**Background**

Contractors who run power cable on wide-span cable tray often need a new branch after the main run is up. They need an add-on tee: a branch piece fitted to the side of a straight tray, where the fitter has cut away a length of side rail. Cables then leave the main run from either direction and continue in a branch tray at 90 degrees. We expect to sell 2,000 a year.

**Goals**

- No cable is bent tighter than a 450 mm radius, and hand pulling does not score its sheath.
- Cables can be tied down on the tee.
- The floor carries 1,000 N of spread cable load. The tee also carries 560 N from the main tray's floor, whose edge loses its support at the cut. Nothing yields, and no floor sags more than 15 mm.
- Life is 20 years outdoors in corrosivity class C3.
- Resistance between any two pieces is at most 50 milliohms, since the tray run is bonded to earth.
- Factory cost is at most 90 euros.

**Constraints**

- The tray system is tested to IEC 61537. Its branch tray is 300 mm wide over the rails and 160 mm high. Rails are 2 mm thick, with 35 mm bottom flanges turned in under the cables. Tray floors lie on these flanges.
- Splices use M8 bolts with square necks up to 8.6 mm, 25 and 225 mm from each rail end and 20 mm from the top and bottom edges. They must accept 2 mm of error each way along the run.
- Brackets clamp the bottom flanges at all three openings.
- The tee takes up at most 2.1 m of the main run and hangs at most 120 mm below the tray's underside.
- Mass is at most 25 kg, for lifting to height.

# The design

**What the cut does to the main run**

The tee has two jobs. It guides and carries cable round the corner, and it replaces support that the cut removes. The main tray's floor used to lie on the rail's bottom flange, so its free edge now brings 560 N to the tee. With 1,000 N of cable on the tee's own floor, the rear edge is the hard place: the floor is widest there and has no rail beneath it.

**Curved rails set the plan**

Two straight rails with 45 degree corners would be easy to fold, but a cable pulled round them bends over each corner, at no controlled radius. I use a quarter circle of radius 500 mm, measured on the web's outer face. The cable side of the web is at 502 mm, above the 450 mm limit.

Each end of the curve needs a straight for the splice. The farther bolts are 225 mm from the end and their slots reach 235 mm, so a 300 mm straight leaves 65 mm before the curve. The length along the main run is 300 + 2 × (500 + 300) = 1,900 mm. A 600 mm radius would use the whole 2.1 m allowed and add steel for no stated need.

Both ends of the rail are alike, so one part serves left and right. Nothing in it depends on the branch width, so other widths could share its tooling.

**A rail that splices flat and spares the cable**

The rail is a C section in 2 mm S235, 160 mm high, with the system's 35 mm bottom flange. Two beads stiffen the web. They are pressed toward the cables, which leaves only grooves outside, so a splice plate lies flat. The 20 mm top flange ends in a lip turned down, so a rounded fold, not a cut edge, meets cable drawn over it.

The splice slots are 20 × 9 mm. An 8.6 mm square neck can move about 2.5 mm each way before its corners meet the rounded ends, or about 2.3 mm after zinc.

Each rail alone would tip under load, because the middle of its curve lies about 360 mm outside the line between its ends. The floor and the rear member must tie the two rails into one body.

**A thin floor with three ribs**

The floor is about 0.37 m², so 1,000 N gives 2.7 kPa. Midway between the last two ribs it spans about 435 mm from flange to flange. A plain 1.5 mm sheet, taken as a simple strip, would sag about 21 mm there. Plain 2 mm sheet would sag about 9 mm, but adds 1.5 kg of steel to buy and lift.

I keep 1.5 mm and fold three cross ribs, 4 mm high, at 150, 450 and 780 mm from the mouth. The longest span between rib centres is then 330 mm and sags about 7 mm by the same sum, taking the ribs as supports. The rib sides slope at 30 degrees with rounded folds, so cable slides over them. There are 36 tie slots, 32 × 7 mm, in rows at 50 mm pitch.

**An apron under the open edge**

Could the last rib carry the rear edge alone? With 40 mm of flat sheet on each side, the rear one 2 mm lower, its second moment is about 880 mm⁴. Under 560 N over the 827 mm between the rail flanges at that rib, it would sag about 22 mm as a beam, past the 15 mm limit. 

A separate apron runs beneath both rails instead. It is a 2.5 mm S235 channel, 100 mm deep with 40 mm flanges and 1,380 mm long. The load lies on the 920 mm between its welds to the rails, but the brackets that hold the rails may be as far out as the tips, 950 mm from the middle. Taking the full 1,560 N on it, each half acts 230 mm from the middle, so the moment there is 780 × (950 − 230) = 562,000 N·mm. The section modulus through the middle bolt hole is about 11,000 mm³, so plain bending gives 51 MPa.

The load also twists an open channel. A closed tube would resist that better, but it would hide the nuts. The channel opens toward the main run, where a spanner reaches them. An apron as deep as the 160 mm rail would break the 120 mm limit. The ends stop 260 mm short of the rail tips, which leaves the flanges there free below for bracket clamps.

**Keeping the two floors level**

Behind the last rib the floor steps down 2 mm, the thickness of a rail flange, and lies on the apron as a strip 890 mm wide. The main tray's floor rests over this ledge, level with the tee's floor. Beside the strip the last rib comes down to a flat foot on each rail flange. A 5 mm relief separates the two levels.

Five 9 mm square holes in one line, at 0, ±350 and ±650 mm, take M8 bolts. The fitter marks the main floor through them and drills it wide enough for the square necks.

**Steel, zinc and the 90 euro aim**

Pre-galvanised sheet has about 20 micrometres of zinc. At 2.1 micrometres a year, the top of class C3, that lasts under 10 years, and welding burns it off. Stainless steel would last, but at roughly 3 euros a kilogram 20 kg takes 60 euros before any work. Mild steel, welded and then hot-dipped to ISO 1461, has at least 45 micrometres on sheet of 1.5 to 3 mm, which gives 45 / 2.1, or about 21 years. It also leaves a conducting surface at the splices, which paint would not.

**Making 4,000 curved rails a year**

Roll forming followed by stretch bending suits long runs. Here the need is about 5.6 km of profile a year, which is little work for a set of rolls and bending tools. A laser-cut strip is instead pressed to its curve, trimmed and pierced in one die. The bottom flange stretches from about 501 to 535 mm radius, or 7%, which mild steel takes. The lip hooks back inside the section, so it is rolled down afterwards on a flanging machine.

The floor and apron are laser-cut and folded on a press brake, with no tooling of their own. The ribs have 6 mm holes, so air does not stay under them in the bath. Splice plates, bolts and brackets come from the tray system; the tee contains no bought parts.

**Welding order**

1. The apron goes into the jig and both rails come down onto it. Pins through the bolt holes locate them, and a gauge sets the mouth.
2. Each rail is MAG welded along the apron's heel for 230 mm, and the rest of that lap is sealed.
3. The floor slides in from the rear, because the top flanges overhang its edges, and drops onto the bottom flanges. It overlaps them by 29 mm.
4. The floor is spot welded at 50 mm pitch to the rails and apron. The tips of the feet are MAG welded down.
5. The whole body is galvanised.

**Check against the brief**

- Cable radius, 450 mm or more: met, 502 mm at the web.
- Sheath not scored: to be tested by pulling cable.
- Tie-down: met, 36 slots.
- Loads without yield, sag under 15 mm: to be tested. The estimates are about 7 mm of sag between ribs and 51 MPa in the apron, against 235 MPa yield, but they leave out the apron's twist and the weld ends, which have to be calculated before the load test.
- 20 years in C3: to be tested. The dipped surfaces reach about 21 years by calculation, but zinc may not enter the spot-welded laps, and holes and cuts made on site depend on zinc paint. If a dipped sample, cut open, shows bare laps, their edges must be sealed.
- 50 milliohms: to be tested. The steel of one rail accounts for under 1 milliohm.
- 90 euros: not costed. Steel, press tooling, welding and galvanising must be priced before release. Mild steel, one rail for both hands and two parts without tooling serve it.
- System interfaces: met for the 300 × 160 mm mouth, the flanges and the splice positions, with about 2.3 mm of adjustment each way. Still to be tested are the bracket clamps, since floors cover the flanges at all three openings, and the tee as a whole to IEC 61537.
- Main run length, 2.1 m: met, 1,900 mm.
- Depth below the tray, 120 mm: met, 100 mm.
- Mass, 25 kg: met, about 20 kg.

Two weak spots stay open. The apron restores only part of the cut rail's bending strength, so the run must have its brackets at the tee, and the fitting instructions must say so. The ledge strip also lies 0.5 mm below the main floor's underside, and the bolts have to draw that gap closed. A trial fit must show that they do, or the strip needs 0.5 mm of packing.

design.py (build123d, millimetres) builds the pieces and their assembly, and ends with product, the parts list, where each made piece names the folder of its shop programs. Its other words: bodies: what moves as one, the first standing still; joins: how the copies of a body hold; order: each copy with the way it comes from, and how far; stands: false if it is held, hung or bolted down; mounted: what a wall, door or bench holds; part_of: the larger machine; carries: the load of its use; yearly: how many are made in a year; spec: the ratings, loads, sizes and flows of such a product; tools: tool points with their payload.

FILE: design.py
"""Add-on tee for wide-span cable tray, 160 x 300, hot-dip galvanised. x runs from the mouth to the main tray."""
from math import radians, tan

from build123d import *


# Tray system; the mouth and the rail tips mate with wide-span tray 160 x 300 (IEC 61537 system, maker's sizes)
WIDTH, HEIGHT = 300, 160
RADIUS, STRAIGHT = 500, 300
CURVE_Y = WIDTH / 2 + RADIUS
REAR_X = STRAIGHT + RADIUS
TIP_Y = CURVE_Y + STRAIGHT
CORNER_R = 3  # on cut corners that hands and cables meet

# Side rail
RAIL_T = 2
RAIL_R = 4  # inside radius at the flanges
TOP_FLANGE, BOTTOM_FLANGE = 20, 35
LIP, LIP_R = 9, 2
BEAD_HEIGHTS = (52, 122)
BEAD_W, BEAD_VEE, BEAD_R = 14, 6, 3  # a vee, rounded at its root and shoulders
SLOT_L, SLOT_W = 20, 9  # for the M8 bolts of the splice plates
SLOTS_FROM_END, SLOT_FROM_EDGE = (25, 225), 20
SPLICE_SLOTS = [(s - STRAIGHT, z) for s in SLOTS_FROM_END for z in (SLOT_FROM_EDGE, HEIGHT - SLOT_FROM_EDGE)]

# Apron
APRON_T, APRON_R = 2.5, 2.5
APRON_H, APRON_FLANGE, APRON_SETBACK = 100, 40, 260
APRON_L = 2 * (TIP_Y - APRON_SETBACK)

# Floor
FLOOR_T, FLOOR_R = 1.5, 1.5
FLOOR_L, STRIP_W = REAR_X + APRON_FLANGE, 890
FLOOR_INSET = RAIL_T + RAIL_R  # the edges lie on the flat of the bottom flanges
FLOOR_W, FOOT_X = 1120, REAR_X + 4  # beside the strip, the last rib has a flat foot on each rail's flange
RELIEF_W, RELIEF_DEPTH = 5, 11  # bend relief between strip and foot
RIB_XS = (150, 450, 780)
RIB_TOP, RIB_H, RIB_ANGLE = 20, 4, 30
RIB_HOLE_D, RIB_HOLE_YS = 6, ((75,), (75,), (75, 175, 275))
TIE_L, TIE_W, TIE_PITCH = 32, 7, 50
TIE_FROM_MOUTH, TIE_FROM_RIB = 25, 45
TIE_ROWS = ((TIE_FROM_MOUTH, 4), (RIB_XS[0] - TIE_FROM_RIB, 4), (RIB_XS[0] + TIE_FROM_RIB, 4),
            (RIB_XS[1] - TIE_FROM_RIB, 4), (RIB_XS[1] + TIE_FROM_RIB, 6), (RIB_XS[2] - TIE_FROM_RIB, 14))
TIE_SLOTS = [(x, (i - (n - 1) / 2) * TIE_PITCH) for x, n in TIE_ROWS for i in range(n)]
RIB_HOLES = [(x, side * y) for x, ys in zip(RIB_XS, RIB_HOLE_YS) for side in (-1, 1) for y in ys]

# Rear ledge: the main tray's floor lies on it, level with the tee's own, and is bolted down on site
SQUARE, SQUARE_R = 9, 1  # holds the neck of an ISO 8678 M8 tray bolt
BOLT_INSET = APRON_FLANGE / 2
BOLT_X = REAR_X + BOLT_INSET
BOLT_PITCH = 350
FLOOR_BOLT_YS = (-BOLT_PITCH, 0, BOLT_PITCH)
BOLT_YS = (-CURVE_Y, *FLOOR_BOLT_YS, CURVE_Y)  # the outer two go through the rails
FLANGE_HOLES = [(RADIUS + BOLT_INSET, 0), (0, RADIUS + BOLT_INSET)]


def sheet_section(line, thickness):
    """Section of a folded sheet from its middle line: the two ends (u, v), and corners (u, v, inside radius) between."""
    with BuildSketch() as section:
        with BuildLine():
            FilletPolyline([p[:2] for p in line], radius=[p[2] + thickness / 2 for p in line[1:-1]])
        trace(line_width=thickness)
    return section.sketch


def rail_line():
    """Middle line of the rail's section; u runs from the outer face toward the cables."""
    mid = RAIL_T / 2
    line = [(BOTTOM_FLANGE, mid), (mid, mid, RAIL_R)]
    for z in BEAD_HEIGHTS:
        line += [(mid, z - BEAD_W / 2, BEAD_R), (mid + BEAD_VEE, z, BEAD_R), (mid, z + BEAD_W / 2, BEAD_R)]
    return line + [(mid, HEIGHT - mid, RAIL_R), (TOP_FLANGE - mid, HEIGHT - mid, LIP_R), (TOP_FLANGE - mid, HEIGHT - LIP)]


def along_rail(section, straight=STRAIGHT):
    """A section carried along a straight, a quarter circle about the origin and another straight."""
    start, end = Plane.YZ.shift_origin((0, RADIUS, 0)), Plane.XZ.shift_origin((RADIUS, 0, 0))
    with BuildPart() as body:
        extrude(start * section, straight, dir=(-1, 0, 0))
        revolve((end * section).faces(), Axis.Z, 90)
        extrude(end * section, straight, dir=(0, -1, 0))
    return body.part


def make_side_rail(line=None):
    """Beaded C section with a turned-down lip. Both ends are alike, so it serves left and right."""
    body = along_rail(sheet_section(line or rail_line(), RAIL_T))
    with BuildPart() as rail:
        add(body)
        # splice slots in both straights
        with BuildSketch(Plane.XZ.offset(-RADIUS), Plane.YZ.offset(RADIUS)):
            with Locations(SPLICE_SLOTS):
                SlotOverall(SLOT_L, SLOT_W)
        extrude(amount=RAIL_T, both=True, mode=Mode.SUBTRACT)
        # a bolt hole at each end of the curve, for left and right
        with BuildSketch():
            with Locations(FLANGE_HOLES):
                RectangleRounded(SQUARE, SQUARE, SQUARE_R)
        extrude(amount=RAIL_T, mode=Mode.SUBTRACT)
    return rail.part


def floor_line(rear_x=FLOOR_L, rear_z=-RAIL_T):
    """Middle line of the floor from the mouth, over the three cross ribs, to rear_x, where its underside is at rear_z."""
    mid, slope = FLOOR_T / 2, tan(radians(RIB_ANGLE))
    top = mid + RIB_H
    strip = mid + rear_z  # the rear strip steps down between the rails onto the apron
    line = [(0, mid)]
    for x, behind in zip(RIB_XS, (mid, mid, strip)):
        front, back = x - RIB_TOP / 2, x + RIB_TOP / 2
        line += [(front - RIB_H / slope, mid, FLOOR_R), (front, top, FLOOR_R),
                 (back, top, FLOOR_R), (back + (top - behind) / slope, behind, FLOOR_R)]
    return line + [(rear_x, strip)]


def floor_plan():
    """The floor seen from above: flared between the rails, with its slots and holes."""
    with BuildSketch() as plan:
        Rectangle(FOOT_X, FLOOR_W, align=(Align.MIN, Align.CENTER))
        Rectangle(FLOOR_L, STRIP_W, align=(Align.MIN, Align.CENTER))
        with Locations((0, -TIP_Y), (0, TIP_Y)):
            side = 2 * (REAR_X + FLOOR_INSET)
            RectangleRounded(side, side, RADIUS + FLOOR_INSET, mode=Mode.SUBTRACT)
        with Locations((FOOT_X, 0)), GridLocations(0, STRIP_W + RELIEF_W, 1, 2):
            SlotOverall(2 * RELIEF_DEPTH, RELIEF_W, mode=Mode.SUBTRACT)
        by_x, by_y = plan.vertices().group_by(Axis.X), plan.vertices().group_by(Axis.Y)
        fillet({*by_x[-1], *by_x[-2], *by_y[0], *by_y[-1]}, CORNER_R)  # all corners of the strip and the feet
        with Locations(TIE_SLOTS):
            SlotOverall(TIE_L, TIE_W, mode=Mode.SUBTRACT)
        with Locations(RIB_HOLES):
            Circle(RIB_HOLE_D / 2, mode=Mode.SUBTRACT)
        with Locations([(BOLT_X, y) for y in FLOOR_BOLT_YS]):
            RectangleRounded(SQUARE, SQUARE, SQUARE_R, mode=Mode.SUBTRACT)
    return plan.sketch


def make_floor():
    """Ribbed sheet; the origin is the middle of the mouth, on the underside."""
    section, plan = sheet_section(floor_line(), FLOOR_T), floor_plan()
    footed = sheet_section(floor_line(FOOT_X, 0), FLOOR_T)
    with BuildPart() as floor:
        extrude(Plane.XZ * section, STRIP_W / 2, both=True)
        # the last rib runs out against the rails like the others, and comes down on their flanges
        for side in (-1, 1):
            extrude(Plane.XZ.offset(side * STRIP_W / 2) * footed, (FLOOR_W - STRIP_W) / 2, dir=(0, -side, 0))
        extrude(plan, 2 * RIB_H, both=True, mode=Mode.INTERSECT)
    return floor.part


def apron_line():
    """Middle line of the apron's section, from the foot to the top flange."""
    mid = APRON_T / 2
    return [(APRON_FLANGE, mid), (mid, mid, APRON_R), (mid, APRON_H - mid, APRON_R), (APRON_FLANGE, APRON_H - mid)]


def make_apron():
    """Channel that carries the edges of both floors across the opening in the main tray."""
    section = sheet_section(apron_line(), APRON_T)
    with BuildPart() as apron:
        extrude(Plane.XZ * section, APRON_L / 2, both=True)
        fillet(apron.edges().filter_by(Axis.Z).group_by(Axis.X)[-1], CORNER_R)
        with BuildSketch(Plane.XY.offset(APRON_H)):
            with Locations([(BOLT_INSET, y) for y in BOLT_YS]):
                RectangleRounded(SQUARE, SQUARE, SQUARE_R)
        extrude(amount=-APRON_T, mode=Mode.SUBTRACT)
    return apron.part


if __name__ == "__main__":
    side_rail = make_side_rail()
    assembly = Compound(children=[
        Location((STRAIGHT, -CURVE_Y, APRON_H)) * side_rail,  # Side rail-1
        Location((STRAIGHT, CURVE_Y, APRON_H), (0, 0, -90)) * side_rail,  # Side rail-2
        Location((0, 0, APRON_H + RAIL_T)) * make_floor(),  # Floor-1
        Location((REAR_X, 0, 0)) * make_apron(),  # Apron-1
    ])

RAILS = ["Side rail-1", "Side rail-2"]

product = {
    "name": "Add-on tee for wide-span cable tray, 160 x 300",
    "yearly": 2000,
    "pieces": {
        # such a profile is usually roll-formed and stretch-bent; here it is pressed and its lip rolled
        "Side rail": {"folder": "side_rail", "material": "mild steel S235", "finish": "zinc steel"},
        "Floor": {"folder": "floor", "material": "mild steel S235", "finish": "zinc steel"},
        "Apron": {"folder": "apron", "material": "mild steel S235", "finish": "zinc steel"},
    },
    "bodies": {"tee": [*RAILS, "Floor-1", "Apron-1"]},
    "joins": [
        # MAG, throat 2: 230 along the heel of the apron, web to web; a fillet seals the rest of the lap
        *(["Apron-1", rail, "weld"] for rail in RAILS),
        # spot welds at 50 pitch, 8 from the flange's edge; a MAG fillet of 30 runs round the tip of each foot
        *(["Floor-1", rail, "weld"] for rail in RAILS),
        ["Floor-1", "Apron-1", "weld"],  # spot welds at 50 pitch between the bolt holes
    ],
    # In the welding jig, pins through the five bolt holes locate rails and floor on the apron, and a gauge sets the mouth.
    "order": [
        {"put": ["Apron-1"]},
        {"put": RAILS, "from": [0, 0, 1], "travel": 50},
        {"put": ["Floor-1"], "path": [[0, 0, 10], [FLOOR_L + 20, 0, 0]]},
    ],
    "carries": [{"on": ["Floor-1"], "newtons": 1000},  # a full fill of cable, spread over the whole floor
                {"on": ["Apron-1"], "newtons": 560}],  # the same fill on the cut side of the main tray
    "stands": False,
    "mounted": RAILS,  # on brackets at all three openings; the splice plates at their ends also carry the earth bond
    "part_of": "wide-span cable tray run",
    "spec": {"size": [FLOOR_L, 2 * TIP_Y, APRON_H + HEIGHT],
             "grams": 20260,
             # the rails' holes are the high and low splice slots
             "mates": [*([rail, f"holes {HEIGHT - 2 * SLOT_FROM_EDGE}"] for rail in RAILS),
                       ["Floor-1", f"wide-span tray {HEIGHT}x{WIDTH}"]],
             # it comes out only once cables, splice plates and the branch tray are off
             "swap": {"pull": [-1, 0, 0], "grip": RAILS[0], "live": False, "tools": True}},
}
